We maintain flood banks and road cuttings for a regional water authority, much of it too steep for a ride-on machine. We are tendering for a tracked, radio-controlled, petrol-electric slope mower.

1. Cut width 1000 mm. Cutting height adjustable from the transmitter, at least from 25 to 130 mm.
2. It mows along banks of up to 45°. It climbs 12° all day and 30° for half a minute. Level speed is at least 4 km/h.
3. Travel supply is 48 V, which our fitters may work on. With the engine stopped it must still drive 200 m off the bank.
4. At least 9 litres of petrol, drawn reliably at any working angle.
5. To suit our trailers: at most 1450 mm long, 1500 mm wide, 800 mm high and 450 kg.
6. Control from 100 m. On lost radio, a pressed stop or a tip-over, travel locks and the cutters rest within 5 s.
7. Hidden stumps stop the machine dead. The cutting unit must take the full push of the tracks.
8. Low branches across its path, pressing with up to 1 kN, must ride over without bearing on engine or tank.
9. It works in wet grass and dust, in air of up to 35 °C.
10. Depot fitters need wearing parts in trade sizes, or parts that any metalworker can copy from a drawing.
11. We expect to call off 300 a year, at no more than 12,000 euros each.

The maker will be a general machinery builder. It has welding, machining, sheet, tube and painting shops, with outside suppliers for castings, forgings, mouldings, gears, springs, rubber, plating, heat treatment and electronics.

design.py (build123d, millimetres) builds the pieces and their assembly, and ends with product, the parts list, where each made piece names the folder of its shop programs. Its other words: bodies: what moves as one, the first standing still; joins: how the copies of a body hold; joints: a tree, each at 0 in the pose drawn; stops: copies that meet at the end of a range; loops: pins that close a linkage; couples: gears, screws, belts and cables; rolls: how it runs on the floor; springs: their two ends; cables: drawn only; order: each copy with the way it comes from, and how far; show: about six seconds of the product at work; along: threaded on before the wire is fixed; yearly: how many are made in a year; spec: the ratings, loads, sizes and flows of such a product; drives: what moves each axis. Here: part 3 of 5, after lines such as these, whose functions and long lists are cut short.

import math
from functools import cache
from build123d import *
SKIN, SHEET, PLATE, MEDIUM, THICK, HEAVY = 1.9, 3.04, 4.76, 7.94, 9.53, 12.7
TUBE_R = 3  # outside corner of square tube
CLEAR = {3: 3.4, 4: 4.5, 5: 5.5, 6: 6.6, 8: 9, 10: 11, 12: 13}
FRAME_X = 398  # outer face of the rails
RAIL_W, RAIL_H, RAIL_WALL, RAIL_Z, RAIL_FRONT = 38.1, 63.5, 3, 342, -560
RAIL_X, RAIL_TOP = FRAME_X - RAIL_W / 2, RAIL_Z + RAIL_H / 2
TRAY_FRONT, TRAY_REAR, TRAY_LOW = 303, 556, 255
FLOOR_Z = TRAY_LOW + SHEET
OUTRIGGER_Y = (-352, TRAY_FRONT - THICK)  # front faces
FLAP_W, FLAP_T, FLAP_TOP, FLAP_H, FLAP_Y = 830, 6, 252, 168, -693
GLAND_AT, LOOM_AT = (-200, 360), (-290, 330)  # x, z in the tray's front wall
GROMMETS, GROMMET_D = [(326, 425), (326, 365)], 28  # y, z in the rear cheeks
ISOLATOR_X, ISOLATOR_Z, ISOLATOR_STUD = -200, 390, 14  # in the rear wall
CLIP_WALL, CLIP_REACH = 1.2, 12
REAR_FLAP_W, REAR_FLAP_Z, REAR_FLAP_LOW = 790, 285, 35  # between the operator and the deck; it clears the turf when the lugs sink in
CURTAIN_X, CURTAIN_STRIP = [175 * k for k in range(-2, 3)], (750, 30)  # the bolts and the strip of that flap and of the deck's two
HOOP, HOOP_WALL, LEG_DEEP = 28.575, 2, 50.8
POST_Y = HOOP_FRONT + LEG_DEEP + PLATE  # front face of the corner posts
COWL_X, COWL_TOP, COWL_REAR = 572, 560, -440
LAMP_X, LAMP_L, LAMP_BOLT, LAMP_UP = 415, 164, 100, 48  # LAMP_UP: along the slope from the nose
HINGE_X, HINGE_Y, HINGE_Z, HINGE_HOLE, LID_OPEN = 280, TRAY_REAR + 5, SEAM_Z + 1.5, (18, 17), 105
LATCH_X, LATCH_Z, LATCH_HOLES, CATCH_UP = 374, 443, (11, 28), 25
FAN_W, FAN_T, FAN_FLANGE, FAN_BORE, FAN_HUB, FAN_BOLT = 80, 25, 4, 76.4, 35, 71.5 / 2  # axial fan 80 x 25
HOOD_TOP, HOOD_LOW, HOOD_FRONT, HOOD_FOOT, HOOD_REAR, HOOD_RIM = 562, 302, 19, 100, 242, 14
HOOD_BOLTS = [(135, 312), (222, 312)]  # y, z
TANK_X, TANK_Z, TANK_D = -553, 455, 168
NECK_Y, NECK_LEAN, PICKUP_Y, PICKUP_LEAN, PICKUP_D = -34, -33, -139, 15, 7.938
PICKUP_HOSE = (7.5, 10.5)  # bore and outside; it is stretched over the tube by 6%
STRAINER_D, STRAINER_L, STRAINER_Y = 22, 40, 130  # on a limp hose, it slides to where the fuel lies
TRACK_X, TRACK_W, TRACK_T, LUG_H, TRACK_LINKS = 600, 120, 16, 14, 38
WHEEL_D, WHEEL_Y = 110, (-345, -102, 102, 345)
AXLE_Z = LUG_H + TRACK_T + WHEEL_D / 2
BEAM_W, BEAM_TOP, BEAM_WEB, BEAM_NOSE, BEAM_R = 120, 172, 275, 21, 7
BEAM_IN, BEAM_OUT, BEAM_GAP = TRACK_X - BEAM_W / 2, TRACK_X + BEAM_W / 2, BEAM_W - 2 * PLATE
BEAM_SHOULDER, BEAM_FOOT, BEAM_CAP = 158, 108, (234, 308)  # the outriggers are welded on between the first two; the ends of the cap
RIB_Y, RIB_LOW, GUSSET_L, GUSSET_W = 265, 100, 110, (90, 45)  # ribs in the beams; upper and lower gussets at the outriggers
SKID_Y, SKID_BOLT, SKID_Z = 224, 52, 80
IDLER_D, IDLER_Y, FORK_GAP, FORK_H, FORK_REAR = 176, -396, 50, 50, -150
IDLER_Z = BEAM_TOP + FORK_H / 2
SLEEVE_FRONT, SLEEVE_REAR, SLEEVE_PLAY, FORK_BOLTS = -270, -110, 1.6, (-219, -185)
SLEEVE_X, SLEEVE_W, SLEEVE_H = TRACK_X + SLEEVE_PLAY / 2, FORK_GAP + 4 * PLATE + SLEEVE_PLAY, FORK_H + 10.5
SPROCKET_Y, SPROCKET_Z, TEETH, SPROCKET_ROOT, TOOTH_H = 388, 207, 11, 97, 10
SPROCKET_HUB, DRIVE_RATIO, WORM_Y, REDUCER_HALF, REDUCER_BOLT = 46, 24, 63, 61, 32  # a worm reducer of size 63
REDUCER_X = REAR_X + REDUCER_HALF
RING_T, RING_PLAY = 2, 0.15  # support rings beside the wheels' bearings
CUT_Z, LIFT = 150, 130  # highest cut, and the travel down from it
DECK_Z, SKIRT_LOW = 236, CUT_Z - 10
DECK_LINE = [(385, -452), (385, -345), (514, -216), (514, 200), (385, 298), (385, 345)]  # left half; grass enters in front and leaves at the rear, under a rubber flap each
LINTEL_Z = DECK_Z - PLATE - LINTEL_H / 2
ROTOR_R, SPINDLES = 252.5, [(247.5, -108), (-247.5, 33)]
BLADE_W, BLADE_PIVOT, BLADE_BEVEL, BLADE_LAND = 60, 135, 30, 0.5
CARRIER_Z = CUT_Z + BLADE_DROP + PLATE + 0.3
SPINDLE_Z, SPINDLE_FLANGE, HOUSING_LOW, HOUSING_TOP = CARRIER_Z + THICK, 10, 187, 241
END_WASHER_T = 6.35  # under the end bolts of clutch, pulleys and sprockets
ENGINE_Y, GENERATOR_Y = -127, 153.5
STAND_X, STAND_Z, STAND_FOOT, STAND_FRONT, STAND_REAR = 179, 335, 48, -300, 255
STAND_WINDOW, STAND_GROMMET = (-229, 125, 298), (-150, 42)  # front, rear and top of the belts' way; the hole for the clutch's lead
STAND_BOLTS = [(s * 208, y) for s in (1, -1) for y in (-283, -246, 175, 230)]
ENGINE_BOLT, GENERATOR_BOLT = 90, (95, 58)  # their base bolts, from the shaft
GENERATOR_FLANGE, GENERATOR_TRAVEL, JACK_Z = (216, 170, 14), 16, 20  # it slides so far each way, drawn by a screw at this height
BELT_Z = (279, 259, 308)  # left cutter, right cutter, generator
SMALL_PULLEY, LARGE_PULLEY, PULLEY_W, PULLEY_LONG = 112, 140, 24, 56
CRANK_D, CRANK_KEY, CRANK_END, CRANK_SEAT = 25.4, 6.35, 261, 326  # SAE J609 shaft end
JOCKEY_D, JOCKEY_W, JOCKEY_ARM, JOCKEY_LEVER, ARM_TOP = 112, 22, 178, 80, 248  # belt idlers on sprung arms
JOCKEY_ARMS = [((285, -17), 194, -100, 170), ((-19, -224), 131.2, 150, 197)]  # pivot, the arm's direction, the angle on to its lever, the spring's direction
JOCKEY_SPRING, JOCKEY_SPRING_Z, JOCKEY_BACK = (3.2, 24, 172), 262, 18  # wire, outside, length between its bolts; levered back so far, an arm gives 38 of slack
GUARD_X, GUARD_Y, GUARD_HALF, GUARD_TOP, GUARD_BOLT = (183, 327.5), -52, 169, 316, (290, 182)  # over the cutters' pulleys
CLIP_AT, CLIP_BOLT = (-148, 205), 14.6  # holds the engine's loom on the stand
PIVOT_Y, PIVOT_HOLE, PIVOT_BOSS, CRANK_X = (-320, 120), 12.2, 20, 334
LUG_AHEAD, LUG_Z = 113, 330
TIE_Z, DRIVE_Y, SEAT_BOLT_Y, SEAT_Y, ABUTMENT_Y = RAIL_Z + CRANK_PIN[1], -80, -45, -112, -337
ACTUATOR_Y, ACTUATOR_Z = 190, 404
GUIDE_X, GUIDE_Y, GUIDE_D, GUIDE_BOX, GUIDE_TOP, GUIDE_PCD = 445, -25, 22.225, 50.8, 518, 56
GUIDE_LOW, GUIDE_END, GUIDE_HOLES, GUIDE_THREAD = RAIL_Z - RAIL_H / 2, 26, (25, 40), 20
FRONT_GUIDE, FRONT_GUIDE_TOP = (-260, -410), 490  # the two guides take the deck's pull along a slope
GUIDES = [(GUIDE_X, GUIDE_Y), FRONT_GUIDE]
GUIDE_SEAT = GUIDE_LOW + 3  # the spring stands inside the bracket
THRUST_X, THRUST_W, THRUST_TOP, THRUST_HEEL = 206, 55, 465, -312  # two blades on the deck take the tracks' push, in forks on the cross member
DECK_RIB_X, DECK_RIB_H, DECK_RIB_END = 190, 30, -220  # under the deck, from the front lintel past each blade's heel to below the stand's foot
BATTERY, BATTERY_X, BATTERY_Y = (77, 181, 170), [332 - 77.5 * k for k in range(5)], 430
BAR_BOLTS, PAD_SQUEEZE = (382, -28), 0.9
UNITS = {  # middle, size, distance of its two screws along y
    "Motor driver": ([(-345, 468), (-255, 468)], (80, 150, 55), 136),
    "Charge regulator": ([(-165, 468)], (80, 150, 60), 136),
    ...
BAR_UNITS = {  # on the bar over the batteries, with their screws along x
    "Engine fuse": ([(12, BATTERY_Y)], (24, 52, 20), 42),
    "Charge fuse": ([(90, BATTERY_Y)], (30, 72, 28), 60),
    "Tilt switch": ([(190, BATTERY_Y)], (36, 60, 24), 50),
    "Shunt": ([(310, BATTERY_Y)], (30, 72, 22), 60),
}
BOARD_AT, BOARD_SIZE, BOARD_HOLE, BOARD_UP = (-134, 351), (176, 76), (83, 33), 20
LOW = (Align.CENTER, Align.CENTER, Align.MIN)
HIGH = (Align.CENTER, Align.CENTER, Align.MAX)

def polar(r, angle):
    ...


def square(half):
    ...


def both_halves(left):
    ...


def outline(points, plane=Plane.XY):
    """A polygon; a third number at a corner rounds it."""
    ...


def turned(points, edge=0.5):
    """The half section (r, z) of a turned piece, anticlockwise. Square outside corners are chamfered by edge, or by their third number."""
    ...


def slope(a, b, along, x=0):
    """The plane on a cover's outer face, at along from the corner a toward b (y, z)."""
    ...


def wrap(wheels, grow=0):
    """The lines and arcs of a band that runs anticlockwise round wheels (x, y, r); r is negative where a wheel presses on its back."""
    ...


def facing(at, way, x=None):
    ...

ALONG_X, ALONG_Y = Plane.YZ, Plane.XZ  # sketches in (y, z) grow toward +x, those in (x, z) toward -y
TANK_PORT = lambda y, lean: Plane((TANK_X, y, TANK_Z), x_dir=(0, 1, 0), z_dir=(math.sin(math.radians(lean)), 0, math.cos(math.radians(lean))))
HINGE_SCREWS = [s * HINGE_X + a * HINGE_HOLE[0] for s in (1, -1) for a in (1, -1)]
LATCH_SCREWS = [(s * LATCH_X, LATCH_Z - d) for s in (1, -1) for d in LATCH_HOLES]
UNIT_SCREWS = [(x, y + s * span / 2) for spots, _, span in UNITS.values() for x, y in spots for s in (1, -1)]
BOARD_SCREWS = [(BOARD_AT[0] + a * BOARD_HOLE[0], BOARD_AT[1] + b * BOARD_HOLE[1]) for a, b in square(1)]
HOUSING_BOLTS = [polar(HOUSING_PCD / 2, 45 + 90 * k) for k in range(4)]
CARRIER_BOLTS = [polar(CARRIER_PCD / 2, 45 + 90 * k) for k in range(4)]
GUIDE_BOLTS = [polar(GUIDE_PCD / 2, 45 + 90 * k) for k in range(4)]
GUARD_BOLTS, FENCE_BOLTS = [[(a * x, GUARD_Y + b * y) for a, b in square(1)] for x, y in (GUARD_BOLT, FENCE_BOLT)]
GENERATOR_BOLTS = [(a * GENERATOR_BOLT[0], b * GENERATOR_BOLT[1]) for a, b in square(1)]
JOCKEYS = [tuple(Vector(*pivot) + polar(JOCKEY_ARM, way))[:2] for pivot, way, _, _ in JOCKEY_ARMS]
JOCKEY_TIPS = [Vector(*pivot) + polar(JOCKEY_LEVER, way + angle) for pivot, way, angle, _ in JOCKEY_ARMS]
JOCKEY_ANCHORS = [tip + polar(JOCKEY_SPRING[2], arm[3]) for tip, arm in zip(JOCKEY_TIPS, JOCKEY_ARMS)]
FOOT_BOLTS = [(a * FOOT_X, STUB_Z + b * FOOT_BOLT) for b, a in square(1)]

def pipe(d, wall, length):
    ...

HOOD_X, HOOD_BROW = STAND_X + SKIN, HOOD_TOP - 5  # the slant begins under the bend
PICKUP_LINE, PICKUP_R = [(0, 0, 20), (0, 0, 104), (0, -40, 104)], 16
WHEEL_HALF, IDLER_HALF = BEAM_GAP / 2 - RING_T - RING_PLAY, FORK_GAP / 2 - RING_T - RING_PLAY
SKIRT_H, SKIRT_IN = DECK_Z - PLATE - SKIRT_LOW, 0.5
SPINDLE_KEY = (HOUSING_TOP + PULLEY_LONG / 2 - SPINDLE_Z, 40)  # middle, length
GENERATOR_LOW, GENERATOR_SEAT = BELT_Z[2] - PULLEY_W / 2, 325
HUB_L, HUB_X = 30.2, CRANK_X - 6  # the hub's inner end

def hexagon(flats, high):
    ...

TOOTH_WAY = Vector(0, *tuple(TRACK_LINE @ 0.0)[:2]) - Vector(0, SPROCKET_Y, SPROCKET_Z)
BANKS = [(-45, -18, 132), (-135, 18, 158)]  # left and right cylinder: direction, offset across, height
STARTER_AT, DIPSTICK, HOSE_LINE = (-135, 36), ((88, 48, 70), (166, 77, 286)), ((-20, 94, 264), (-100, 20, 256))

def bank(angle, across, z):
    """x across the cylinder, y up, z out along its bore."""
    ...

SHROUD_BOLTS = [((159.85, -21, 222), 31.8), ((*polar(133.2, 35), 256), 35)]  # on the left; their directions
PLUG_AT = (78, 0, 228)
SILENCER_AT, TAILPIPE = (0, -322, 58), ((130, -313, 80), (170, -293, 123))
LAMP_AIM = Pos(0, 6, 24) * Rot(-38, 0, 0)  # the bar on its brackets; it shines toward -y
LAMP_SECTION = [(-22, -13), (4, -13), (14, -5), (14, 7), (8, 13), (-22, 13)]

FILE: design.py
def make_lamp_housing():
    end = LAMP_L / 2
    with BuildPart() as bar:
        extrude(outline(LAMP_SECTION, ALONG_X), end, both=True)
        for x in (-end, end - 5):  # end caps
            extrude(outline([(1.1 * y, 1.2 * z, 2) for y, z in LAMP_SECTION], ALONG_X.offset(x)), 5)
        with Locations(*[facing((s * end, -18, z), (s, 0, 0)) for s in (1, -1) for z in (-9, 9)]):  # their screws
            Cylinder(2.6, 1.6, align=LOW)
        with Locations(*[(0, y, 13) for y in (-12, -2)]):
            Box(LAMP_L - 10, 2.5, 4, mode=Mode.SUBTRACT)
        with Locations((0, -16.75, 0)):
            Box(LAMP_L - 18, 9.5, 16, mode=Mode.SUBTRACT)
        with Locations((0, -22, 0)):  # the window in the bezel
            Box(LAMP_L - 20, 4, 14, mode=Mode.SUBTRACT)
        with Locations(*[facing((x, -22, s * 10.5), (0, -1, 0)) for x in (-72, -20, 20, 72) for s in (1, -1)]):
            Cylinder(2.2, 2, align=LOW)
    with BuildPart() as housing:
        add(LAMP_AIM * bar.part)
        for side in (1, -1):
            extrude(outline([(-10, 0), (10, 0), (15, 32, 6), (-3, 32, 6)], ALONG_X.offset(side * (end + 1) - 1)), 2)
            with BuildSketch():
                add(outline([(side * end, -10), (side * (LAMP_BOLT + 11), -10, 9), (side * (LAMP_BOLT + 11), 10, 9), (side * end, 10)]))
                with Locations((side * LAMP_BOLT, 0)):
                    Circle(8.4 / 2, mode=Mode.SUBTRACT)
            extrude(amount=2)
            with Locations(facing((side * (end + 2), 6, 24), (side, 0, 0))):
                Cylinder(4.5, 5, align=LOW)
    return housing.part


def make_lamp_reflector():
    with BuildPart() as reflector:
        with Locations((0, -16, 0)):
            Box(LAMP_L - 18, 8, 16)
        with Locations(*[facing((24 * (k - 2.5), -20, 0), (0, 1, 0)) for k in range(6)]):
            Cone(7.5, 3, 6, align=LOW, mode=Mode.SUBTRACT)
    return reflector.part


def make_lamp_lens():
    with BuildPart() as lens:
        with Locations((0, -20.75, 0)):
            Box(LAMP_L - 18, 1.5, 16)
    return lens.part


def make_rocker_switch():
    with BuildPart() as switch:
        Box(21, 15, 2, align=LOW)
        Box(19, 12.7, 11, align=HIGH)
        extrude(outline([(-8, 2), (8, 2), (8, 5), (0, 3.2), (-8, 3)], ALONG_Y), 5, both=True)
        extrude(outline(both_halves([(9.4, -7), (10.1, -SKIN - 0.1), (9.4, -SKIN - 0.1)]), ALONG_Y), 2, both=True)  # barbs
        with Locations((3.5, 0, -11), (-3.5, 0, -11)):
            Box(0.8, 4.8, 6, align=HIGH)
    return switch.part


LEVER_AT = (0, -33, -4)  # its pivot, from the cross tube's axis


def make_lever_case():
    with BuildPart() as case:
        extrude(outline(both_halves([(28, -42, 8), (42, -29, 6), (42, 2, 10), (20, 22, 26)]), ALONG_Y.offset(17)), 32)
        chamfer(case.edges().group_by(Axis.Y)[0], 3)
        with Locations(*[(0, -49, z) for z in (-22, -29)]):
            Box(58, 2, 1.5, mode=Mode.SUBTRACT)
        with Locations((0, -9, 0)):  # saddle
            Box(26, 17, 52)
        with Locations(Plane.YZ):
            Cylinder(HOOP / 2, 30, mode=Mode.SUBTRACT)
        with Locations(*[facing((0, -0.5, s * 21), (0, 1, 0)) for s in (1, -1)]):
            Cylinder(5 / 2, 14, align=HIGH, mode=Mode.SUBTRACT)
        with Locations(facing(LEVER_AT, (0, -1, 0), (1, 0, 0))):
            Cylinder(15.5, 6, mode=Mode.SUBTRACT)
        extrude(outline(both_halves([(5.77, 0), (5.77 + 34.64, 60)]), ALONG_Y.offset(30)).moved(Pos(0, 0, LEVER_AT[2])), 6, mode=Mode.SUBTRACT)  # its ends stop the lever at 30 degrees
        with Locations(facing(LEVER_AT, (0, -1, 0))):
            Cylinder(3, 10)
            with Locations((0, 0, 16)):
                Cylinder(5, 2, align=LOW)
        with Locations(facing((-42, -33, -24), (-1, 0, 0))):  # cable stop
            Cylinder(4, 16)
    return case.part


def make_lever_strap():
    with BuildPart() as strap:
        with Locations(Plane.YZ):
            Cylinder(HOOP / 2 + 2, 24)
        with Locations((0, 1.75, 0)):
            Box(24, 2.5, 54)
        with Locations(Plane.YZ):
            Cylinder(HOOP / 2, 30, mode=Mode.SUBTRACT)
        split(bisect_by=ALONG_Y.offset(-0.5), keep=Keep.BOTTOM)
        with Locations(*[facing((0, 0, s * 21), (0, 1, 0)) for s in (1, -1)]):
            Cylinder(CLEAR[5] / 2, 10, mode=Mode.SUBTRACT)
    return strap.part


def make_hand_lever():
    with BuildPart() as lever:
        with BuildSketch(ALONG_Y):
            Circle(15)
            with Locations((0, 30)):
                Rectangle(10, 60)
            Circle(3.05, mode=Mode.SUBTRACT)
        extrude(amount=3, both=True)
        with Locations((0, 0, 36)):
            Cylinder(6, 28, align=LOW)
        with Locations(facing((0, 0, 66), (0, 1, 0))):
            Cylinder(7, 52)
        with Locations(*[facing((0, s * 26, 66), (0, s, 0)) for s in (1, -1)]):  # the grip is hollow
            Cylinder(5, 18, align=HIGH, mode=Mode.SUBTRACT)
    return lever.part


def make_tank_cap():
    with BuildPart() as cap:
        revolve(turned([(21, 105), (35, 105), (35, 130, 4), (0, 130), (0, 119), (21, 119)]), Axis.Z)
        with Locations(Pos(0, 0, 105)), PolarLocations(46, 6):
            Cylinder(15, 25, align=LOW, mode=Mode.SUBTRACT)
        with Locations((0, 0, 130)):
            Cylinder(24, 4, align=HIGH, mode=Mode.SUBTRACT)
            with Locations((0, 0, -4)):
                Cylinder(7, 7, align=LOW)  # vent
    return cap.part


def make_hose_clip():
    with BuildPart() as clip:
        add(pipe(15.5, (15.5 - PICKUP_D) / 2, 9))
        with Locations((4, 9, 0), (-4, 9, 0)):  # ears
            Box(1, 8, 9, align=LOW)
    return clip.part


STRAINER_AT = Vector(TANK_X, STRAINER_Y, TANK_Z - TANK_D / 2 + SKIN + STRAINER_D / 2)


def make_pickup_hose():
    port = TANK_PORT(PICKUP_Y, PICKUP_LEAN)
    on, off = [port.from_local_coords((0, 0, PICKUP_LINE[0][2] + z)) for z in (16, -2)]
    with BuildPart() as hose:
        with BuildLine() as path:
            Line(on, off)
            Bezier(off, off - port.z_dir * 70, STRAINER_AT - (0, 260, -2), STRAINER_AT)
        with BuildSketch(Plane(on, z_dir=port.z_dir)):
            Circle(PICKUP_HOSE[1] / 2)
            Circle(PICKUP_HOSE[0] / 2, mode=Mode.SUBTRACT)
        sweep(path=path.line)
    return hose.part


def make_pickup_weight():  # with its strainer
    r = STRAINER_D / 2
    with BuildPart() as weight:
        revolve(turned([(3, 0), (6, 0), (r, 8), (r, STRAINER_L, 3), (3, STRAINER_L)], 0), Axis.Z)
    return weight.part


def make_cable_clip(d):  # its screw stands at the origin, the cable runs along y
    r = d / 2 + CLIP_WALL
    with BuildPart() as clip:
        with BuildSketch(ALONG_Y):
            add(outline([(-6, 0), (CLIP_REACH, 0), (CLIP_REACH, 2 * CLIP_WALL), (-6, 2 * CLIP_WALL)]))
            with Locations((CLIP_REACH, r)):
                Circle(r)
                Circle(d / 2, mode=Mode.SUBTRACT)
        extrude(amount=5, both=True)
        Cylinder(CLEAR[5] / 2, 6 * CLIP_WALL, mode=Mode.SUBTRACT)
    return clip.part


P_CLIP_D = 16  # diameter of the cable, pipe or hose that it holds
P_CLIP_W = 12  # width of the steel band
P_CLIP_T = 0.8  # thickness of the band
P_CLIP_LINER = 1.5  # thickness of the rubber under the band
P_CLIP_BEND = 1.5  # inner radius of the upper leg's bend
P_CLIP_HOLE = 5.3  # screw hole
P_CLIP_HX = 14.5  # from the bundle's axis to the screw
P_CLIP_END = 20.5  # from the bundle's axis to the legs' end
P_CLIP_RUN = 7.0  # straight rubber on the lower leg
P_CLIP_ARC = 294  # how far the rubber goes round the loop
P_CLIP_WIDE = 14.4  # width over the rubber


def make_p_clip_band():
    r, b = P_CLIP_D / 2 + P_CLIP_LINER + P_CLIP_T / 2, P_CLIP_BEND + P_CLIP_T / 2  # to the middle of the band: the loop, the upper leg's bend
    zl, zu = r + P_CLIP_T / 2, 1.5 * P_CLIP_T + 0.2
    fall = math.asin((zl - zu - b) / (r + b))
    xb = (r + b) * math.cos(fall)
    deg = math.degrees(fall)
    with BuildPart() as band:
        with BuildLine(Plane.XZ) as path:
            Line((P_CLIP_END, P_CLIP_T / 2), (0, P_CLIP_T / 2))
            CenterArc((0, zl), r, -90, -270 - deg)
            CenterArc((xb, zu + b), b, 180 - deg, 90 + deg)
            Line((xb, zu), (P_CLIP_END, zu))
        with BuildSketch(Plane(origin=(P_CLIP_END, 0, P_CLIP_T / 2), x_dir=(0, 1, 0), z_dir=(-1, 0, 0))):
            Rectangle(P_CLIP_W, P_CLIP_T)
        sweep(path=path.line)
        with Locations((P_CLIP_HX, 0)):
            Cylinder(P_CLIP_HOLE / 2, 10, mode=Mode.SUBTRACT)
        fillet(band.edges().filter_by(Axis.Z).group_by(Axis.X)[-1], 0.4 * P_CLIP_W)  # the legs' rounded ends
    return band.part


def make_p_clip_liner():
    r = P_CLIP_D / 2 + P_CLIP_LINER  # the band's inside
    zl = r + P_CLIP_T
    with BuildPart() as liner:
        with BuildSketch(Plane.YZ) as channel:  # a channel that grips the band's edges
            with Locations((0, (P_CLIP_T + P_CLIP_LINER - 0.8) / 2)):
                Rectangle(P_CLIP_WIDE, P_CLIP_T + P_CLIP_LINER + 0.8)
            with Locations((0, P_CLIP_T / 2)):
                Rectangle(P_CLIP_W + 0.1, P_CLIP_T + 0.1, mode=Mode.SUBTRACT)
            with Locations((0, -0.5)):
                Rectangle(P_CLIP_W - 4, 1.2, mode=Mode.SUBTRACT)
        extrude(amount=P_CLIP_RUN)
        revolve(channel.sketch, axis=Axis((0, 0, zl), (0, 1, 0)), revolution_arc=P_CLIP_ARC)
        split(bisect_by=Plane.XY)  # the screw presses the lips flat on the face below
    return liner.part


LAMP_CABLE = (-RAIL_W / 2 - 3.2, RAIL_H / 2 - 7)  # from the right rail's axis


def make_cable_tie():
    x, z = RAIL_W / 2 - TUBE_R, RAIL_H / 2 - TUBE_R
    bundle = [(x, -z, TUBE_R), (x, z, TUBE_R), (-x, z, TUBE_R), (*LAMP_CABLE, 3.2), (-x, -z, TUBE_R)]
    with BuildPart() as tie:
        with BuildSketch(ALONG_Y):
            add(Face(wrap(bundle, 1.3)))
            with Locations((0, RAIL_H / 2 + 3)):  # head
                Rectangle(8, 5.6)
            add(Face(wrap(bundle)), mode=Mode.SUBTRACT)
        extrude(amount=4.8)
    return tie.part


def hinge_leaf(way, knuckles):
    with BuildPart() as leaf:
        with Locations((0, -3.75, way * 15.25)):
            Box(56, 2.5, 19.5)
        for x, long in knuckles:
            with Locations(facing((x, 0, 0), (1, 0, 0))):
                Cylinder(5, long)
            with Locations((x, -3.75, way * 3)):
                Box(long, 2.5, 6)
        with Locations(*[facing((s * HINGE_HOLE[0], -2.5, way * HINGE_HOLE[1]), (0, 1, 0)) for s in (1, -1)]):
            Cylinder(CLEAR[5] / 2, 2.5, align=HIGH, mode=Mode.SUBTRACT)
    return leaf.part


def make_hinge_base():
    tip = [tuple(Vector(-2.5, d).rotate(Axis.Z, -LID_OPEN))[:2] for d in (14, 6)]
    with BuildPart() as base:
        add(hinge_leaf(-1, [(20, 16), (-20, 16)]))
        extrude(outline([(-3, -5.6), (-3, -14), (12, -10), *tip, (5.6, -5.6)], ALONG_X), 6, both=True)  # the stop
        with Locations(Plane.YZ):
            Cylinder(2.5, 56)
    return base.part


def make_hinge_leaf():
    with BuildPart() as leaf:
        add(hinge_leaf(1, [(0, 23.6)]))
        with Locations(Plane.YZ):
            Cylinder(2.54, 56, mode=Mode.SUBTRACT)
    return leaf.part


LATCH_PIVOT, BAIL_PIVOT = (0, 0, 8.4), (-7, 0, 6)  # x points to the catch


def make_latch_base():
    with BuildPart() as base:
        extrude(outline([(-42, 0), (5, 0), (5, 13.4, 4.5), (-4.5, 13.4, 4.5), (-4.5, 1.2), (-42, 1.2)], ALONG_Y), 7.15, both=True)
        with Locations((0, 0, 1.2)):
            Box(20, 11.9, 20, align=LOW, mode=Mode.SUBTRACT)
        with Locations(*[(-d, 0, 1.2) for d in LATCH_HOLES]):
            Hole(4.3 / 2)
        with Locations(facing(LATCH_PIVOT, (0, 1, 0))):
            Cylinder(1.5, 18)
    return base.part


def make_latch_lever():
    with BuildPart() as lever:
        extrude(outline([(6.6, 1.8, 6), (6.6, 15, 6), (-40, 15), (-47, 17), (-47, 15.5), (-34, 12), (-10, 1.8)], ALONG_Y), 8.5, both=True)
        with Locations((-20, 0, 13.8)):
            Box(60, 14.6, 14, align=HIGH, mode=Mode.SUBTRACT)
        with Locations((4, 0, 13.8)):
            Box(8, 14.6, 4, mode=Mode.SUBTRACT)
        with Locations(*[(-d, 0, 10) for d in LATCH_HOLES]):  # the driver reaches the screws
            Cylinder(4.4, 20, align=LOW, mode=Mode.SUBTRACT)
        with Locations(*[facing(at, (0, 1, 0)) for at in (LATCH_PIVOT, BAIL_PIVOT)]):
            Cylinder(1.55, 20, mode=Mode.SUBTRACT)
    return lever.part


def make_latch_bail():
    with BuildPart() as bail:
        with BuildLine():
            FilletPolyline((0, -7.3, 0), (0, -11, 0), (33.5, -11, 0), (33.5, 11, 0), (0, 11, 0), (0, 7.3, 0), radius=2)
        with BuildSketch(Plane((0, -7.3, 0), z_dir=(0, 1, 0))):
            Circle(1.5)
        sweep()
    return bail.part


def make_latch_catch():
    with BuildPart() as catch:
        with BuildSketch():
            with Locations((7.5, 0)):
                RectangleRounded(15, 25, 2)
            with Locations((9.5, 7), (9.5, -7)):
                Circle(4.3 / 2, mode=Mode.SUBTRACT)
        extrude(amount=1.2)
        extrude(outline([(1, 0), (1, 1.2), (0, 1.2), (0, 11.2, 2.5), (3, 11.2), (3, 12.4), (-1.2, 12.4, 3.7), (-1.2, 0, 1)], ALONG_Y), 6.25, both=True)
    return catch.part


def make_edge_seal():  # stops the lid rattling, and is squeezed by a fifth
    with BuildPart() as seal:
        extrude(outline([(-1.5, -6), (0, -6), (0, 0), (SHEET, 0), (SHEET, -6), (SHEET + 1.5, -6), (SHEET + 1.5, 3.75, 1), (-1.5, 3.75, 1)], ALONG_X), FRAME_X, both=True)
    return seal.part


def make_rear_seal():  # its lip stands up inside the lid
    y = -SHEET - 1.5
    with BuildPart() as seal:
        extrude(outline([(y, -8), (-SHEET, -8), (-SHEET, 0), (-0.1, 0), (-0.1, 3.75), (-SKIN, 3.75), (-SKIN, 10), (y, 10)], ALONG_X), FRAME_X, both=True)
    return seal.part


def make_cheek_seal():
    with BuildPart() as seal:
        Box(THICK, TRAY_REAR - TRAY_FRONT - 2, 3.75, align=LOW)
    return seal.part


# ================================================================ bought: electrics
POSTS = (22, 76)  # a battery's terminals, from its middle


def make_battery():
    with BuildPart() as battery:
        with BuildSketch():
            RectangleRounded(*BATTERY[:2], 4)
        extrude(amount=BATTERY[2])
        with Locations(*[(s * POSTS[0], -POSTS[1], BATTERY[2]) for s in (1, -1)]):
            Cylinder(6, 8, align=LOW)
    return battery.part

def make_unit(name):
    """A cased unit with two screw ears and a row of terminals at each end of its top."""
    _, (w, long, high), span = (UNITS | BAR_UNITS)[name]
    with BuildPart() as unit:
        with BuildSketch():
            RectangleRounded(w, long, 4)
            with Locations((0, span / 2), (0, -span / 2)):
                Circle(CLEAR[4] / 2, mode=Mode.SUBTRACT)
        extrude(amount=3)
        Box(w, span - 16, high, align=LOW)
        with Locations(*[(a * w / 4, b * (span / 2 - 15), high) for a, b in square(1)]):
            Cylinder(3.5, 5, align=LOW)
        if w > 50:  # cooling fins
            with Locations(Pos(0, 0, high)), GridLocations(10, 1, w // 10 - 1, 1):
                Box(5, span - 50, 10, align=HIGH, mode=Mode.SUBTRACT)
    return unit.part


def operator(head):
    with BuildPart() as part:
        revolve(turned([(0, -14), (11, -14), (11, 0), (14.5, 0), *head], 0), Axis.Z)
    return part.part


def make_stop_button():
    return operator([(14.5, 8), (9, 10), (9, 16), (20, 17), (20, 22), (13, 27), (0, 28)])


def make_start_button():
    return operator([(14.5, 8), (11, 9), (11, 12), (0, 13)])


def make_aerial():
    return operator([(23, 0), (23, 9), (19, 14), (0, 15)])


def make_aerial_nut():
    with BuildPart() as nut:
        add(hexagon(28, 7))
        Hole(11)
    return nut.part


def make_key_switch():
    with BuildPart() as switch:
        add(operator([(14.5, 9), (11, 13), (0, 13)]))
        with Locations((0, 0, 13)):
            Box(20, 3, 16, align=LOW)
    return switch.part


def make_isolator():
    with BuildPart() as switch:
        add(operator([(14.5, 6), (0, 6)]))
        with Locations((0, 0, 6)):
            Box(44, 9, 10, align=LOW)
    return switch.part


def make_contact_block():  # with its ring nut
    with BuildPart() as block:
        add(hexagon(28, 7))
        Cylinder(13, 16, align=LOW)
        with Locations((0, 0, 16)):
            Box(26, 20, 24, align=LOW)
        Cylinder(11, 15, align=LOW, mode=Mode.SUBTRACT)
    return block.part


def make_isolator_body():
    with BuildPart() as body:
        with BuildSketch():
            RectangleRounded(52, 52, 8)
        extrude(amount=28)
        with Locations((ISOLATOR_STUD, 0, 28), (-ISOLATOR_STUD, 0, 28)):
            Cylinder(8 / 2, 12, align=LOW)
        Cylinder(11, 15, align=LOW, mode=Mode.SUBTRACT)
    return body.part


def make_fan():
    with BuildPart() as fan:
        with BuildSketch(Plane.XY, Plane.XY.offset(FAN_T - FAN_FLANGE)):
            RectangleRounded(FAN_W, FAN_W, 3.5)
            with Locations(*square(FAN_BOLT)):
                Circle(4.3 / 2, mode=Mode.SUBTRACT)
        extrude(amount=FAN_FLANGE)
        Cylinder(FAN_W / 2 - 0.2, FAN_T, align=LOW)
        Hole(FAN_BORE / 2)
        Cylinder(FAN_HUB / 2, FAN_T - 0.5, align=LOW)
        with PolarLocations(0, 2, angular_range=180):  # struts
            Box(FAN_BORE + 1, 4, 3, align=LOW)
        with Locations((0, 0, 14)), PolarLocations(26, 7):  # blades
            Box(20, 24, 1, rotation=(50, 0, 0))
    return fan.part


def make_gland():
    with BuildPart() as gland:
        add(hexagon(33, 7))
        revolve(turned([(0, -12), (12.5, -12), (12.5, 7), (15.5, 7), (15.5, 20), (11, 27), (0, 27)], 0), Axis.Z)
        Hole(9)
    return gland.part


def make_gland_nut():
    with BuildPart() as nut:
        add(hexagon(32, 6))
        Hole(12.5)
    return nut.part


def grommet(hole, bore, t, lip):
    r = hole / 2
    with BuildPart() as ring:
        revolve(turned([(bore / 2, -2), (r + 2, -2), (r + 2, 0), (r, 0), (r, t), (r + lip, t), (r, t + 2), (bore / 2, t + 2)], 0), Axis.Z)
    return ring.part


def make_grommet():
    return grommet(GROMMET_D, 22, THICK, 1)


def make_lamp_grommet():
    return grommet(8, 5, SKIN, 0.5)


def make_stand_grommet():
    return grommet(10, 6, PLATE, 0.5)


def make_standoff():
    with BuildPart() as standoff:
        add(hexagon(5.5, BOARD_UP))
        Cylinder(1.5, 6, align=HIGH)
        with Locations((0, 0, BOARD_UP)):
            Hole(1.5, 7)
    return standoff.part


# ================================================================ where each copy lies, what carries it, and the order of assembly
PLACES, BODIES, JOINS, JOINTS = {}, {"frame": []}, [], []
X, Y, Z = Vector(1, 0, 0), Vector(0, 1, 0), Vector(0, 0, 1)
SIDES = {"left": 1, "right": -1}
TURNED_ROUND = Rot(0, 0, 180)


def place(piece, spots, body="frame"):
    """Sets copies of a piece on a body, and gives their names."""
    spots, known = spots if isinstance(spots, list) else [spots], PLACES.setdefault(piece, [])
    names = [f"{piece}-{len(known) + k + 1}" for k in range(len(spots))]
    known += spots
    BODIES.setdefault(body, []).extend(names)
    return names


def pair(x, t=0, y=0, z=0):
    """Left and right places of a plate that lies between x and x + t."""
    return [Pos(x, y, z), Pos(-x - t, y, z)]


def join(how, these, to):
    JOINS.extend([a, b, how] for a, b in zip(these, to * (len(these) // len(to))))


def put(names, way=Z, travel=400):
    return [{"put": names, "from": list(way), "travel": travel}]


def from_the_sides(names, travel=400):
    return put(names[::2], X, travel) + put(names[1::2], -X, travel)


def group(name, steps, way=Z, travel=600, **how):
    return [{"group": name, "steps": steps}, {"put": ["@" + name], **(how or {"from": list(way), "travel": travel})}]


def screw(piece, points, way, body="frame", path=None):
    """Screws or nuts that bear at the points, with their heads toward way; gives the step that fits them."""
    long, names = int(piece.rpartition("x")[2]) if "x" in piece[-4:] else 24, place(piece, [facing(p, way) for p in points], body)
    return [{"put": names, "path": path}] if path else put(names, way, long + 2)


def bolt(piece, nut, points, way, grip, body="frame", nut_path=None, path=None):
    return screw(piece, points, way, body, path) + screw(nut, [Vector(p) - way * grip for p in points], -way, body, nut_path)


def weld_nuts(d, points, way, plates, body="frame", kind="Weld nut"):
    names = place(f"{kind} M{d}", [facing(p, way) for p in points], body)
    join("weld", names, plates)
    return put(names, way, 12)


def hinge(name, on, at, axis, **more):
    JOINTS.append({"name": name, "type": "hinge", "on": on, "moves": name, "at": list(at), "axis": list(axis), **more})


def bearing(number, at, outer_body, inner_body):
    return place(f"Bearing {number} outer ring", at, outer_body) + place(f"Bearing {number} inner ring", at, inner_body)


# ---------------------------------------------------------------- the welded frame; all seams MIG
tray = place("Tray", Pos())
rear_cheeks = place("Rear cheek", pair(FRAME_X, THICK))
rails = place("Rail", pair(RAIL_X, z=RAIL_Z))
bosses = place("Pivot boss", [facing((s * FRAME_X, y, RAIL_Z), -X * s) for y in PIVOT_Y for s in (1, -1)])
member = place("Cross member", Pos(0, RAIL_FRONT + RAIL_W / 2, RAIL_Z))
outriggers = place("Outrigger", [Pos(0, y + THICK / 2, 0) * turn for y in OUTRIGGER_Y for turn in (Pos(), TURNED_ROUND)])
front_cheeks = place("Front cheek", pair(FRAME_X, PLATE))
posts = place("Left post", Pos()) + place("Right post", Pos())
tabs = place("Cowl tab", [Pos(0, COWL_REAR + PLATE / 2, 0) * turn for turn in (Pos(), TURNED_ROUND)])
wall = place("Front wall", Pos())
flap_carrier = place("Flap carrier", Pos())
guide_brackets = place("Guide bracket", Pos(GUIDE_X, GUIDE_Y, GUIDE_LOW + GUIDE_BOX / 2)) + place("Front guide bracket", Pos(*FRONT_GUIDE, GUIDE_LOW + GUIDE_BOX / 2) * Rot(0, 0, 90))
battery_frame = place("Battery frame", Pos(0, BATTERY_Y, FLOOR_Z))
abutments = place("Spring abutment", pair(RAIL_X, y=ABUTMENT_Y))
actuator_lugs = place("Actuator lug", pair(RAIL_X, y=ACTUATOR_Y, z=RAIL_TOP))
beams = place("Track beam", [Pos(TRACK_X, 0, 0), Pos(-TRACK_X, 0, 0) * TURNED_ROUND])
sleeves = place("Fork sleeve", [Pos(SLEEVE_X, 0, BEAM_TOP), Pos(-SLEEVE_X, SLEEVE_FRONT + SLEEVE_REAR, BEAM_TOP) * TURNED_ROUND])
sleeve_ends = place("Sleeve end", pair(SLEEVE_X, y=SLEEVE_REAR, z=BEAM_TOP))
beam_ribs, beam_caps = place("Beam rib", [Pos(s * TRACK_X, y, 0) for y in (-RIB_Y, RIB_Y) for s in (1, -1)]), place("Beam cap", pair(TRACK_X))
upper_gussets, lower_gussets = [place(piece, [facing((s * BEAM_IN, y, z), Z * s * way, X * s) for y, way in ((OUTRIGGER_Y[0] + THICK, 1), (OUTRIGGER_Y[1], -1)) for s in (1, -1)])
                                for piece, z in (("Upper gusset", BEAM_SHOULDER - THICK / 2), ("Lower gusset", BEAM_FOOT + THICK / 2))]
thrust_forks = place("Thrust fork", pair(THRUST_X, y=RAIL_FRONT + RAIL_W, z=GUIDE_LOW + TUBE_R))
for these, to in [(battery_frame, tray), (rear_cheeks, tray), (rails, tray), (bosses, rails), (rails, member), (outriggers, rails), (outriggers[2:], rear_cheeks), (front_cheeks, rails), (front_cheeks, outriggers[:2]), (posts, front_cheeks), (tabs, front_cheeks),
                  (front_cheeks, wall), (flap_carrier, wall), (guide_brackets, rails[:1] + member), (abutments, rails), (actuator_lugs, rails), (outriggers, beams), (sleeves, beams), (sleeve_ends, sleeves), (sleeve_ends, beams),
                  (beam_ribs + beam_caps + upper_gussets + lower_gussets, beams), (upper_gussets + lower_gussets, outriggers), (thrust_forks, member)]:
    join("weld", these, to)
ORDER = (put(tray) + put(battery_frame) + from_the_sides(rear_cheeks) + put(rails, -Y) + from_the_sides(bosses) + put(member) + from_the_sides(outriggers) + from_the_sides(front_cheeks) + from_the_sides(posts) + from_the_sides(tabs) + put(wall, -Y)
         + put(flap_carrier, -Y) + put(guide_brackets) + put(abutments) + put(actuator_lugs) + from_the_sides(beams) + put(sleeves) + put(sleeve_ends)
         + put(beam_ribs, -Z) + put(beam_caps) + put(upper_gussets) + put(lower_gussets, -Z) + put(thrust_forks))
ORDER += weld_nuts(8, [(x, POST_Y + PLATE, z) for x, z in FOOT_BOLTS], Y, posts) + weld_nuts(8, [(x, BATTERY_Y, FLOOR_Z + PLATE) for x in BAR_BOLTS], Z, battery_frame)
ORDER += weld_nuts(5, [(x, TRAY_REAR - SHEET, HINGE_Z - HINGE_HOLE[1]) for x in HINGE_SCREWS], -Y, tray) + weld_nuts(6, [(x, TRAY_REAR - SHEET, REAR_FLAP_Z) for x in CURTAIN_X], -Y, tray)

# ---------------------------------------------------------------- undercarriage and track drives
COUPLES, DRIVES = [], []


def wheel_on_axle(name, wheel, axle_piece, at, half):
    axis = facing(at, X)
    hinge(name, "frame", at, X)
    spool, shaft = place(wheel, axis, name), place(axle_piece, axis)
    near, far = bearing(6204, axis * Pos(0, 0, half - 14), name, "frame"), bearing(6204, axis * Pos(0, 0, -half), name, "frame")
    join("press", near[:1] + far[:1], spool)
    rings = place("Support ring", [axis * Pos(0, 0, half), axis * Pos(0, 0, -half - RING_T)])
    return spool, put(spool) + put(near, X, 30) + put(shaft, -X, 130) + put(far, -X, 30) + from_the_sides(rings, 10)


for side, s in SIDES.items():
    x, out = s * TRACK_X, X * s
    track, spools, wheels = place("Track", Pos(x, 0, 0)), {}, []
    for k, y in enumerate(WHEEL_Y):
        name = f"{side} wheel {k + 1}"
        spools[name], steps = wheel_on_axle(name, "Road wheel", "Wheel axle", (x, y, AXLE_Z), WHEEL_HALF)
        wheels += group(name, steps, -Z, 150) + screw("Flange bolt M10x25", [(s * BEAM_OUT, y, AXLE_Z)], out) + screw("Flange bolt M10x25", [(s * BEAM_IN, y, AXLE_Z)], -out)
    skid_holes = [(a * SKID_Y + b * SKID_BOLT, SKID_Z) for a, b in square(1)]
    ORDER += put(place("Guide skid", [Pos(x, a * SKID_Y, 0) for a in (1, -1)]), -Z, 100)
    ORDER += put(place("Skid spacer", [facing((x + a * THICK / 2, *p), X * a) for p in skid_holes for a in (1, -1)]), -Z, 100)
    ORDER += bolt("Hex bolt M10x140", "Lock nut M10", [(s * BEAM_IN, *p) for p in skid_holes], -out, BEAM_W)

    legs = place("Fork leg", [Pos(x + FORK_GAP / 2, 0, 0), Pos(x - FORK_GAP / 2 - PLATE, 0, 0)])
    bridges = place("Fork bridge", [Pos(x, y, IDLER_Z) for y in (FORK_REAR - 8, SLEEVE_FRONT + 10)])
    join("weld", bridges + bridges[::-1], legs)
    spools[f"{side} idler"], steps = wheel_on_axle(f"{side} idler", "Idler wheel", "Idler axle", (x, IDLER_Y, IDLER_Z), IDLER_HALF)
    fork_x, nuts = FORK_GAP / 2 + PLATE, weld_nuts(8, [(x - s * FORK_GAP / 2, y, IDLER_Z) for y in FORK_BOLTS], out, [legs[s > 0]])
    steps = put(legs[:1]) + put(bridges, -X) + put(legs[1:], -X) + nuts + group(f"{side} idler", steps, -Y, 150)
    steps += screw("Flange bolt M10x16", [(x + fork_x, IDLER_Y, IDLER_Z)], X) + screw("Flange bolt M10x16", [(x - fork_x, IDLER_Y, IDLER_Z)], -X)
    ORDER += group(f"{side} fork", steps, -Y, 300) + screw("Flange bolt M8x20", [(x - s * (fork_x + PLATE), y, IDLER_Z) for y in FORK_BOLTS], -out)
    jam_nut = place("Nut M12", facing((s * SLEEVE_X, SLEEVE_REAR + HEAVY, IDLER_Z), Y))
    ORDER += put(jam_nut, Y, 20) + screw("Hex bolt M12x100", [(s * SLEEVE_X, FORK_REAR - 8 + 100, IDLER_Z)], Y)

    case_at = Pos(s * REDUCER_X, SPROCKET_Y, SPROCKET_Z)
    motor_at, output_at, sprocket_at = case_at * Pos(0, WORM_Y, 0), facing(case_at.position, out, TOOTH_WAY), facing((x, SPROCKET_Y, SPROCKET_Z), out, TOOTH_WAY)
    drive, rotor_body = f"{side} sprocket", f"{side} motor"
    hinge(drive, "frame", case_at.position, X)
    hinge(rotor_body, "frame", motor_at.position, Z)
    stator, rotor, output = place("Motor stator", motor_at), place("Motor rotor", motor_at, rotor_body), place("Reducer output", output_at, drive)
    steps = put(place("Reducer case", case_at) + stator + rotor + output + place("Motor brake", motor_at) + place("Breather", case_at * Pos(0, -30, 72)))
    steps += put(place("Key 8x7x40", sprocket_at * Pos(11, 0, 0), drive), TOOTH_WAY.normalized(), 10)
    hub, sprocket = place("Sprocket hub", sprocket_at, drive), place("Sprocket", sprocket_at, drive)
    join("weld", sprocket, hub)
    steps += group(drive, put(hub) + put(sprocket, out, 60), out, 60)
    steps += put(place("End washer", sprocket_at * Pos(0, 0, SPROCKET_HUB / 2), drive), out, 20) + screw("Flange bolt M10x25", [(x + s * (SPROCKET_HUB / 2 + END_WASHER_T), SPROCKET_Y, SPROCKET_Z)], out, drive)
    ORDER += group(f"{side} drive", steps, path=[[s * 5, 0, 0], [0, 300, 0]]) + screw("Flange bolt M10x25", [(s * FRAME_X, SPROCKET_Y + a, SPROCKET_Z + b) for a, b in square(REDUCER_BOLT)], -out)
    ORDER += wheels + [{"put": track, "in_place": "wound"}]  # it is endless, and is levered on with the idler set back
    COUPLES += [{"follows": rotor_body, "drive": drive, "ratio": DRIVE_RATIO, "between": rotor + output, "unit": True}]
    COUPLES += [{"follows": name, "drive": drive, "between": spool + sprocket, "belt": track[0]} for name, spool in spools.items()]
    DRIVES += [{"joint": drive, "by": stator + rotor, "rated": 73, "peak": 180, "speed": 750, "brake": True}]  # 3.8 N m x 24 x 0.8, at 70 A 9.4 N m; a climb of 30 degrees is a short overload, which the thermistor limits

# ---------------------------------------------------------------- deck, cutters and engine
deck_plate = place("Deck plate", Pos(0, 0, DECK_Z), "deck")
skirts = place("Deck skirt", [Pos(0, 0, SKIRT_LOW + SKIRT_H / 2) * turn for turn in (Pos(), Rot(0, 180, 0))], "deck")
lugs = place("Deck lug", [Pos(s * CRANK_X, y - LUG_AHEAD, DECK_Z) for s in (1, -1) for y in PIVOT_Y], "deck")
deck_ends = [Pos(0, DECK_LINE[0][1], LINTEL_Z), Pos(0, DECK_LINE[-1][1], LINTEL_Z) * TURNED_ROUND]
lintels = place("Deck lintel", [at * Pos(0, PLATE, 0) for at in deck_ends], "deck")
thrust_blades, deck_ribs = place("Thrust blade", pair(THRUST_X), "deck"), place("Deck rib", pair(DECK_RIB_X), "deck")
join("weld", skirts + lugs + lintels + thrust_blades + deck_ribs, deck_plate)
join("weld", lintels + lintels[::-1], skirts)
join("weld", deck_ribs, lintels[:1])
JOINTS += [{"name": "lift", "type": "slide", "on": "frame", "moves": "deck", "at": [GUIDE_X, GUIDE_Y, GUIDE_SEAT], "axis": [0, 0, 1], "range": [-LIFT, 0]}]
FOOT_SCREWS = [(x + a, y + b) for x, y in GUIDES for a, b in GUIDE_BOLTS]
DECK = put(deck_plate) + put(skirts, -Z) + put(lintels, -Z) + put(deck_ribs, -Z) + put(lugs) + put(thrust_blades)
DECK += weld_nuts(6, [(*at, DECK_Z - PLATE) for at in GUARD_BOLTS + FENCE_BOLTS + FOOT_SCREWS], -Z, deck_plate, "deck") + weld_nuts(8, [at + Z * (DECK_Z - PLATE) for at in JOCKEY_ANCHORS], -Z, deck_plate, "deck")
for at, way, lintel in zip(deck_ends, (Y, -Y), lintels):
    DECK += weld_nuts(6, [at.position + X * x + way * PLATE for x in CURTAIN_X], way, [lintel], "deck")


def hang(flap, at, way, body="frame"):
    """A rubber flap under its strip, bolted to a face that looks along way."""
    steps = put(place(flap, at, body), way, 60) + put(place("Curtain strip", at * Pos(0, -FLAP_T, 0), body), way, 60)
    return steps + screw("Flange bolt M6x20", [at.position + X * x + way * (FLAP_T + SHEET) for x in CURTAIN_X], way, body)


jockeys, SPRINGS = [], []
for (side, s), (pivot, way, _, pull), at, tip, anchor, z, long in zip(SIDES.items(), JOCKEY_ARMS, JOCKEYS, JOCKEY_TIPS, JOCKEY_ANCHORS, BELT_Z, (50, 30)):
    name, hub_z, spring_z = f"{side} jockey arm", DECK_Z + 1.7, Z * JOCKEY_SPRING_Z
    hinge(name, "deck", (*pivot, DECK_Z), Z * s, range=[-JOCKEY_BACK, 0])
    hinge(f"{side} jockey", name, (*at, z), Z)
    arm, hub = place(name.capitalize(), Pos(*pivot, ARM_TOP) * Rot(0, 0, way), name), place("Crank hub", Pos(*pivot, hub_z), name)
    bushes = place("Flanged bush", [facing((*pivot, hub_z), -Z), Pos(*pivot, hub_z + HUB_L)], name)
    join("weld", hub, arm)
    join("press", bushes, hub)
    jockeys += place("Jockey rim", Pos(*at, z), f"{side} jockey")
    steps = put(arm) + put(hub, Z, 50) + put(bushes[:1], -Z, 20) + put(bushes[1:], Z, 20) + (put(place("Tall jockey post", Pos(*at, ARM_TOP), name)) if s > 0 else [])
    steps += put(jockeys[-1:] + place("Jockey hub", Pos(*at, z), name)) + screw(f"Patch bolt M10x{long}", [(*at, z + JOCKEY_W / 2)], Z, name)
    DECK += group(name, steps) + put(place("Jockey pin", Pos(*pivot, DECK_Z), "deck"), Z, 70) + screw("Lock nut M12", [(*pivot, DECK_Z - PLATE)], -Z, "deck")
    DECK += screw("Nut M8", [tip + Z * ARM_TOP], Z, name) + screw("Nut M8", [anchor + Z * DECK_Z], Z, "deck")
    spring = place("Jockey spring", facing(anchor + spring_z, tip - anchor, polar(1, pull + 90)), "deck")
    SPRINGS += [{"copy": spring[0], "from": ["deck", list(anchor + spring_z)], "to": [name, list(tip + spring_z)]}]  # 300 N: 120 N in the belt's slack run
    DECK += put(spring) + screw("Hex bolt M8x30", [tip + spring_z + Z * 8], Z, name) + screw("Hex bolt M8x45", [anchor + spring_z + Z * 8], Z, "deck")
pulleys = []
for side, (x, y), upper in zip(SIDES, SPINDLES, (True, False)):
    name, at = f"{side} cutter", Pos(x, y, 0)
    hinge(name, "deck", (x, y, DECK_Z), Z)
    housing, spindle = place("Spindle housing", at * Pos(0, 0, HOUSING_LOW), "deck"), place("Spindle", at * Pos(0, 0, SPINDLE_Z), name)
    low, high = bearing(6205, at * Pos(0, 0, HOUSING_LOW), "deck", name), bearing(6205, at * Pos(0, 0, HOUSING_TOP - 15), "deck", name)
    join("press", low + high, housing + spindle)
    steps = put(housing) + put(low, -Z, 30) + put(spindle, -Z, 140) + put(place("Bearing spacer", at * Pos(0, 0, HOUSING_LOW + 15), name), Z, 120) + put(high, Z, 90)
    DECK += group(f"{side} spindle", steps, -Z, 200) + screw("Flange bolt M8x16", [(x + a, y + b, DECK_Z) for a, b in HOUSING_BOLTS], Z, "deck")
    DECK += put(place("Key 8x7x40", at * Pos(8.5, 0, SPINDLE_Z + SPINDLE_KEY[0]), name), X, 10)
    pulleys += place("Spindle pulley", at * (Pos(0, 0, HOUSING_TOP + PULLEY_LONG) * Rot(180, 0, 0) if upper else Pos(0, 0, HOUSING_TOP)), name)
    DECK += put(pulleys[-1:], Z, 80) + put(place("End washer", at * Pos(0, 0, HOUSING_TOP + PULLEY_LONG), name), Z, 20)
    DECK += screw("Patch bolt M10x25", [(x, y, HOUSING_TOP + PULLEY_LONG + END_WASHER_T)], Z, name)
    at *= Rot(0, 0, 90 * upper)
    carrier, cup = place("Blade carrier", at * Pos(0, 0, CARRIER_Z), name), place("Wrap cup", at * Pos(0, 0, SPINDLE_Z), name)
    join("weld", cup, carrier)
    steps = put(carrier) + put(cup)
    for k in (1, 2):
        pivot = at * Rot(0, 0, 180 * k) * Pos(BLADE_PIVOT, 0, CARRIER_Z)
        hinge(f"{side} blade {k}", name, pivot.position, Z, holds_by="load")  # flung out with 5 kN
        steps += put(place("Blade", pivot * Pos(0, 0, CUT_Z - CARRIER_Z), f"{side} blade {k}"), -Z, 20)
        steps += put(place("Blade bolt", pivot * Rot(180, 0, 0), name), -Z, 50) + screw("Lock nut M16", [pivot.position + Z * THICK], Z, name)
    DECK += group(f"{side} rotor", steps, -Z, 100) + screw("Flange bolt M8x20", [(x + a, y + b, CARRIER_Z) for a, b in CARRIER_BOLTS], -Z, name)

ENGINE, GENERATOR = Pos(0, ENGINE_Y, STAND_Z), Pos(0, GENERATOR_Y, STAND_Z)
hinge("crankshaft", "deck", ENGINE.position, -Z)
hinge("generator", "deck", GENERATOR.position, Z)
left_head, right_head = [ENGINE * bank(*spot).location for spot in BANKS]
outer_flanks = [left_head, right_head * TURNED_ROUND]
FILTER = right_head * facing(HOSE_LINE[1], Vector(HOSE_LINE[0]) - HOSE_LINE[1]) * Pos(0, 0, -62)
crankshaft, block = place("Crankshaft", ENGINE, "crankshaft"), place("Engine block", ENGINE, "deck")
engine = crankshaft + block + [name for piece, at in {
    "Engine sump": ENGINE, "Engine shroud": ENGINE, "Fan ring": ENGINE, "Fan screen": ENGINE, "Air cleaner": ENGINE, "Cleaner cover": ENGINE, "Carburettor": ENGINE, "Silencer": ENGINE, "Oil filter": ENGINE,
    "Valve cover": [ENGINE * bank(*spot).offset(250).location for spot in BANKS], "Starter": ENGINE * Pos(*STARTER_AT), "Starter flange": ENGINE * Pos(*STARTER_AT), "Starter boot": ENGINE * Pos(*STARTER_AT),
    "Pump bracket": right_head, "Fuel pump": right_head, "Fuel filter": FILTER, "Dipstick tube": ENGINE, "Dipstick cap": ENGINE * facing(DIPSTICK[1], Vector(DIPSTICK[1]) - DIPSTICK[0]),
    "Heat shield": ENGINE * Pos(SILENCER_AT), "Cylinder baffle": outer_flanks, "Plug cap": [left_head, right_head * Pos(0, 0, 2 * PLUG_AT[2]) * Rot(0, 180, 0)], "Head bracket": left_head,
    "Filter clip": [FILTER, FILTER * Pos(0, 0, 53)], "Shroud bolt": [ENGINE * facing((s * x, y, z), polar(1, 90 - s * (90 - way))) for (x, y, z), way in SHROUD_BOLTS for s in (1, -1)],
}.items() for name in place(piece, at, "deck")]
stand, stand_end, stand_grommet = place("Engine stand", Pos(), "deck"), place("Stand end", Pos(0, STAND_REAR, 0), "deck"), place("Stand grommet", facing((*STAND_GROMMET, STAND_Z), -Z), "deck")
join("weld", stand_end, stand)
join("snap", stand_grommet, stand)
steps = put(stand) + put(stand_end, Y) + [step for s in (1, -1) for step in weld_nuts(6, [(s * (STAND_X - PLATE), *p) for p in HOOD_BOLTS], -X * s, stand, "deck")]
steps += weld_nuts(8, [(a, GENERATOR_Y + b, STAND_Z - PLATE) for a, b in GENERATOR_BOLTS], -Z, stand, "deck") + put(stand_grommet, Z, 12)
steps += put(place("P-clip band", Pos(*CLIP_AT, STAND_Z), "deck") + place("P-clip liner", Pos(*CLIP_AT, STAND_Z), "deck"))
steps += bolt("Cap screw M5x16", "Lock nut M5", [(CLIP_AT[0] + CLIP_BOLT, CLIP_AT[1], STAND_Z + 1.8)], Z, 1.8 + PLATE, "deck")
steps += put(engine) + screw("Flange bolt M10x25", [(a, ENGINE_Y + b, STAND_Z - PLATE) for a, b in square(ENGINE_BOLT)], -Z, "deck")
steps += put(place("Generator case", GENERATOR, "deck") + place("Generator rotor", GENERATOR, "generator"))
steps += screw("Flange bolt M8x25", [(a, GENERATOR_Y + b, STAND_Z + GENERATOR_FLANGE[2]) for a, b in GENERATOR_BOLTS], Z, "deck")
steps += screw("Flange bolt M8x40", [(0, STAND_REAR + PLATE, STAND_Z + JACK_Z)], Y, "deck")
clutch = place("Crank pulley", Pos(0, ENGINE_Y, 0), "crankshaft") + place("Clutch rotor", Pos(0, ENGINE_Y, 0), "crankshaft") + place("Clutch field", Pos(0, ENGINE_Y, 0) * Rot(0, 0, -135), "deck")
pulleys += place("Generator pulley", Pos(0, GENERATOR_Y, GENERATOR_LOW), "generator")
for body, wheel, key, y, floor, low, seat, end_bolt in (("crankshaft", clutch, "Key 6.35x6.35x50", ENGINE_Y, CRANK_D / 2 - 3.5, CRANK_END, CRANK_SEAT, "Crank bolt 7-16x38"),
                                                        ("generator", pulleys[2:], "Key 8x7x25", GENERATOR_Y, 8.5, GENERATOR_LOW, GENERATOR_SEAT, "Flange bolt M10x25")):
    steps += put(place(key, Pos(floor, y, (low + 1 + seat) / 2), body), X, 10) + put(wheel, -Z, 90) + put(place("End washer", Pos(0, y, low - END_WASHER_T), body), -Z, 20)
    steps += screw(end_bolt, [(0, y, low - END_WASHER_T)], -Z, body)
DECK += group("power unit", steps)
for s in (1, -1):
    DECK += bolt("Flange bolt M8x20", "Flange nut M8", [(x, y, DECK_Z - PLATE) for x, y in STAND_BOLTS if x * s > 0], -Z, 2 * PLATE, "deck", [[0, 0, 14], [s * 120, 0, 28], [s * 60, 0, 400]])
belts = [place(piece, Pos(0, 0, z), "deck")[0] for piece, z in zip(("Left belt", "Right belt", "Generator belt"), BELT_Z)]
DECK += [{"put": [belts[k]], "in_place": "wound"} for k in (2, 0, 1)]  # they are endless, and slip in under the clutch, the uppermost first
COUPLES += [{"follows": name, "drive": "crankshaft", "between": [wheel, driver], "belt": belt} for name, wheel, driver, belt in zip(("left cutter", "right cutter", "generator"), pulleys, [clutch[0], *clutch[:2]], belts)]
COUPLES += [{"follows": f"{side} jockey", "drive": "crankshaft", "between": [rim, clutch[0]], "belt": belt, "crossed": True} for side, rim, belt in zip(SIDES, jockeys, belts)]
DRIVES += [{"joint": "crankshaft", "by": block + crankshaft, "rated": 52, "peak": 52, "speed": 21600, "brake": False}]
hood = place("Hood", Pos(), "deck")
hood_rim = place("Hood rim", slope((HOOD_FOOT, HOOD_LOW), (HOOD_FRONT, HOOD_BROW), math.hypot(HOOD_FOOT - HOOD_FRONT, HOOD_BROW - HOOD_LOW)).location, "deck")
join("weld", hood_rim, hood)
DECK += group("hood", put(hood) + put(hood_rim, -Y), Y, 300)
DECK += screw("Flange bolt M6x12", [(HOOD_X, *p) for p in HOOD_BOLTS], X, "deck") + screw("Flange bolt M6x12", [(-HOOD_X, *p) for p in HOOD_BOLTS], -X, "deck")
guards_at = [Pos(0, GUARD_Y, 0) * turn for turn in (Pos(), TURNED_ROUND)]
DECK += put(place("Guard fence", guards_at, "deck"), Y, 420) + screw("Flange bolt M6x12", [(*at, DECK_Z + SKIN) for at in FENCE_BOLTS], Z, "deck")
for s, at in zip((1, -1), guards_at):
    DECK += [{"put": place("Belt guard", at, "deck"), "path": [[0, 0, 50], [s * 80, 0, 0], [0, 0, 28], [0, 80, 420]]}]
DECK += screw("Flange bolt M6x12", [(*at, DECK_Z + SKIN) for at in GUARD_BOLTS], Z, "deck")
DECK += hang("Deck flap", deck_ends[0], -Y, "deck") + hang("Deck flap", deck_ends[1], Y, "deck")

# ---------------------------------------------------------------- electrics
for piece, (spots, _, _) in UNITS.items():
    ORDER += put(place(piece, [Pos(*at, FLOOR_Z) for at in spots]))
ORDER += bolt("Pan screw M4x12", "Lock nut M4", [(*at, FLOOR_Z + 3) for at in UNIT_SCREWS], Z, 3 + SHEET) + put(place("Standoff", [Pos(*at, FLOOR_Z) for at in BOARD_SCREWS]), Z, 20)
ORDER += put(place("Control board", Pos(*BOARD_AT, FLOOR_Z + BOARD_UP))) + screw("Pan screw M3x6", [(*at, FLOOR_Z + BOARD_UP + 1.6) for at in BOARD_SCREWS], Z)
ORDER += put(place("Gland", [facing((x, TRAY_FRONT, z), -Y) for x, z in (GLAND_AT, LOOM_AT)]), -Y, 16) + put(place("Gland nut", [facing((x, TRAY_FRONT + SHEET, z), Y) for x, z in (GLAND_AT, LOOM_AT)]), Y, 16)
grommets = place("Grommet", [facing((s * FRAME_X, *at), X * s) for at in GROMMETS for s in (1, -1)])
join("snap", grommets, rear_cheeks)
ORDER += put(grommets[::2], -X, 20) + put(grommets[1::2], X, 20)
ORDER += put(place("Isolator", facing((ISOLATOR_X, TRAY_REAR, ISOLATOR_Z), Y)), Y, 20) + put(place("Isolator body", facing((ISOLATOR_X, TRAY_REAR - SHEET, ISOLATOR_Z), -Y, X)), -Y, 20)
for side, s in SIDES.items():
    at = facing((s * LATCH_X, TRAY_FRONT, LATCH_Z), -Y, Z)
    hinge(f"{side} latch", "frame", (at * Pos(LATCH_PIVOT)).position, -X, range=[0, 110], holds_by="hand")
    hinge(f"{side} bail", f"{side} latch", (at * Pos(BAIL_PIVOT)).position, -X, range=[0, 90], holds_by="hand")
    ORDER += put(place("Latch base", at) + place("Latch lever", at, f"{side} latch") + place("Latch bail", at * Pos(BAIL_PIVOT) * Rot(0, -160, 0), f"{side} bail"), -Y, 30)
ORDER += screw("Pan screw M4x10", [(x, TRAY_FRONT - 1.2, z) for x, z in LATCH_SCREWS], -Y, path=[[0, -40, 0], [0, 0, 300]])
ORDER += screw("Lock nut M4", [(x, TRAY_FRONT + SHEET, z) for x, z in LATCH_SCREWS], Y)
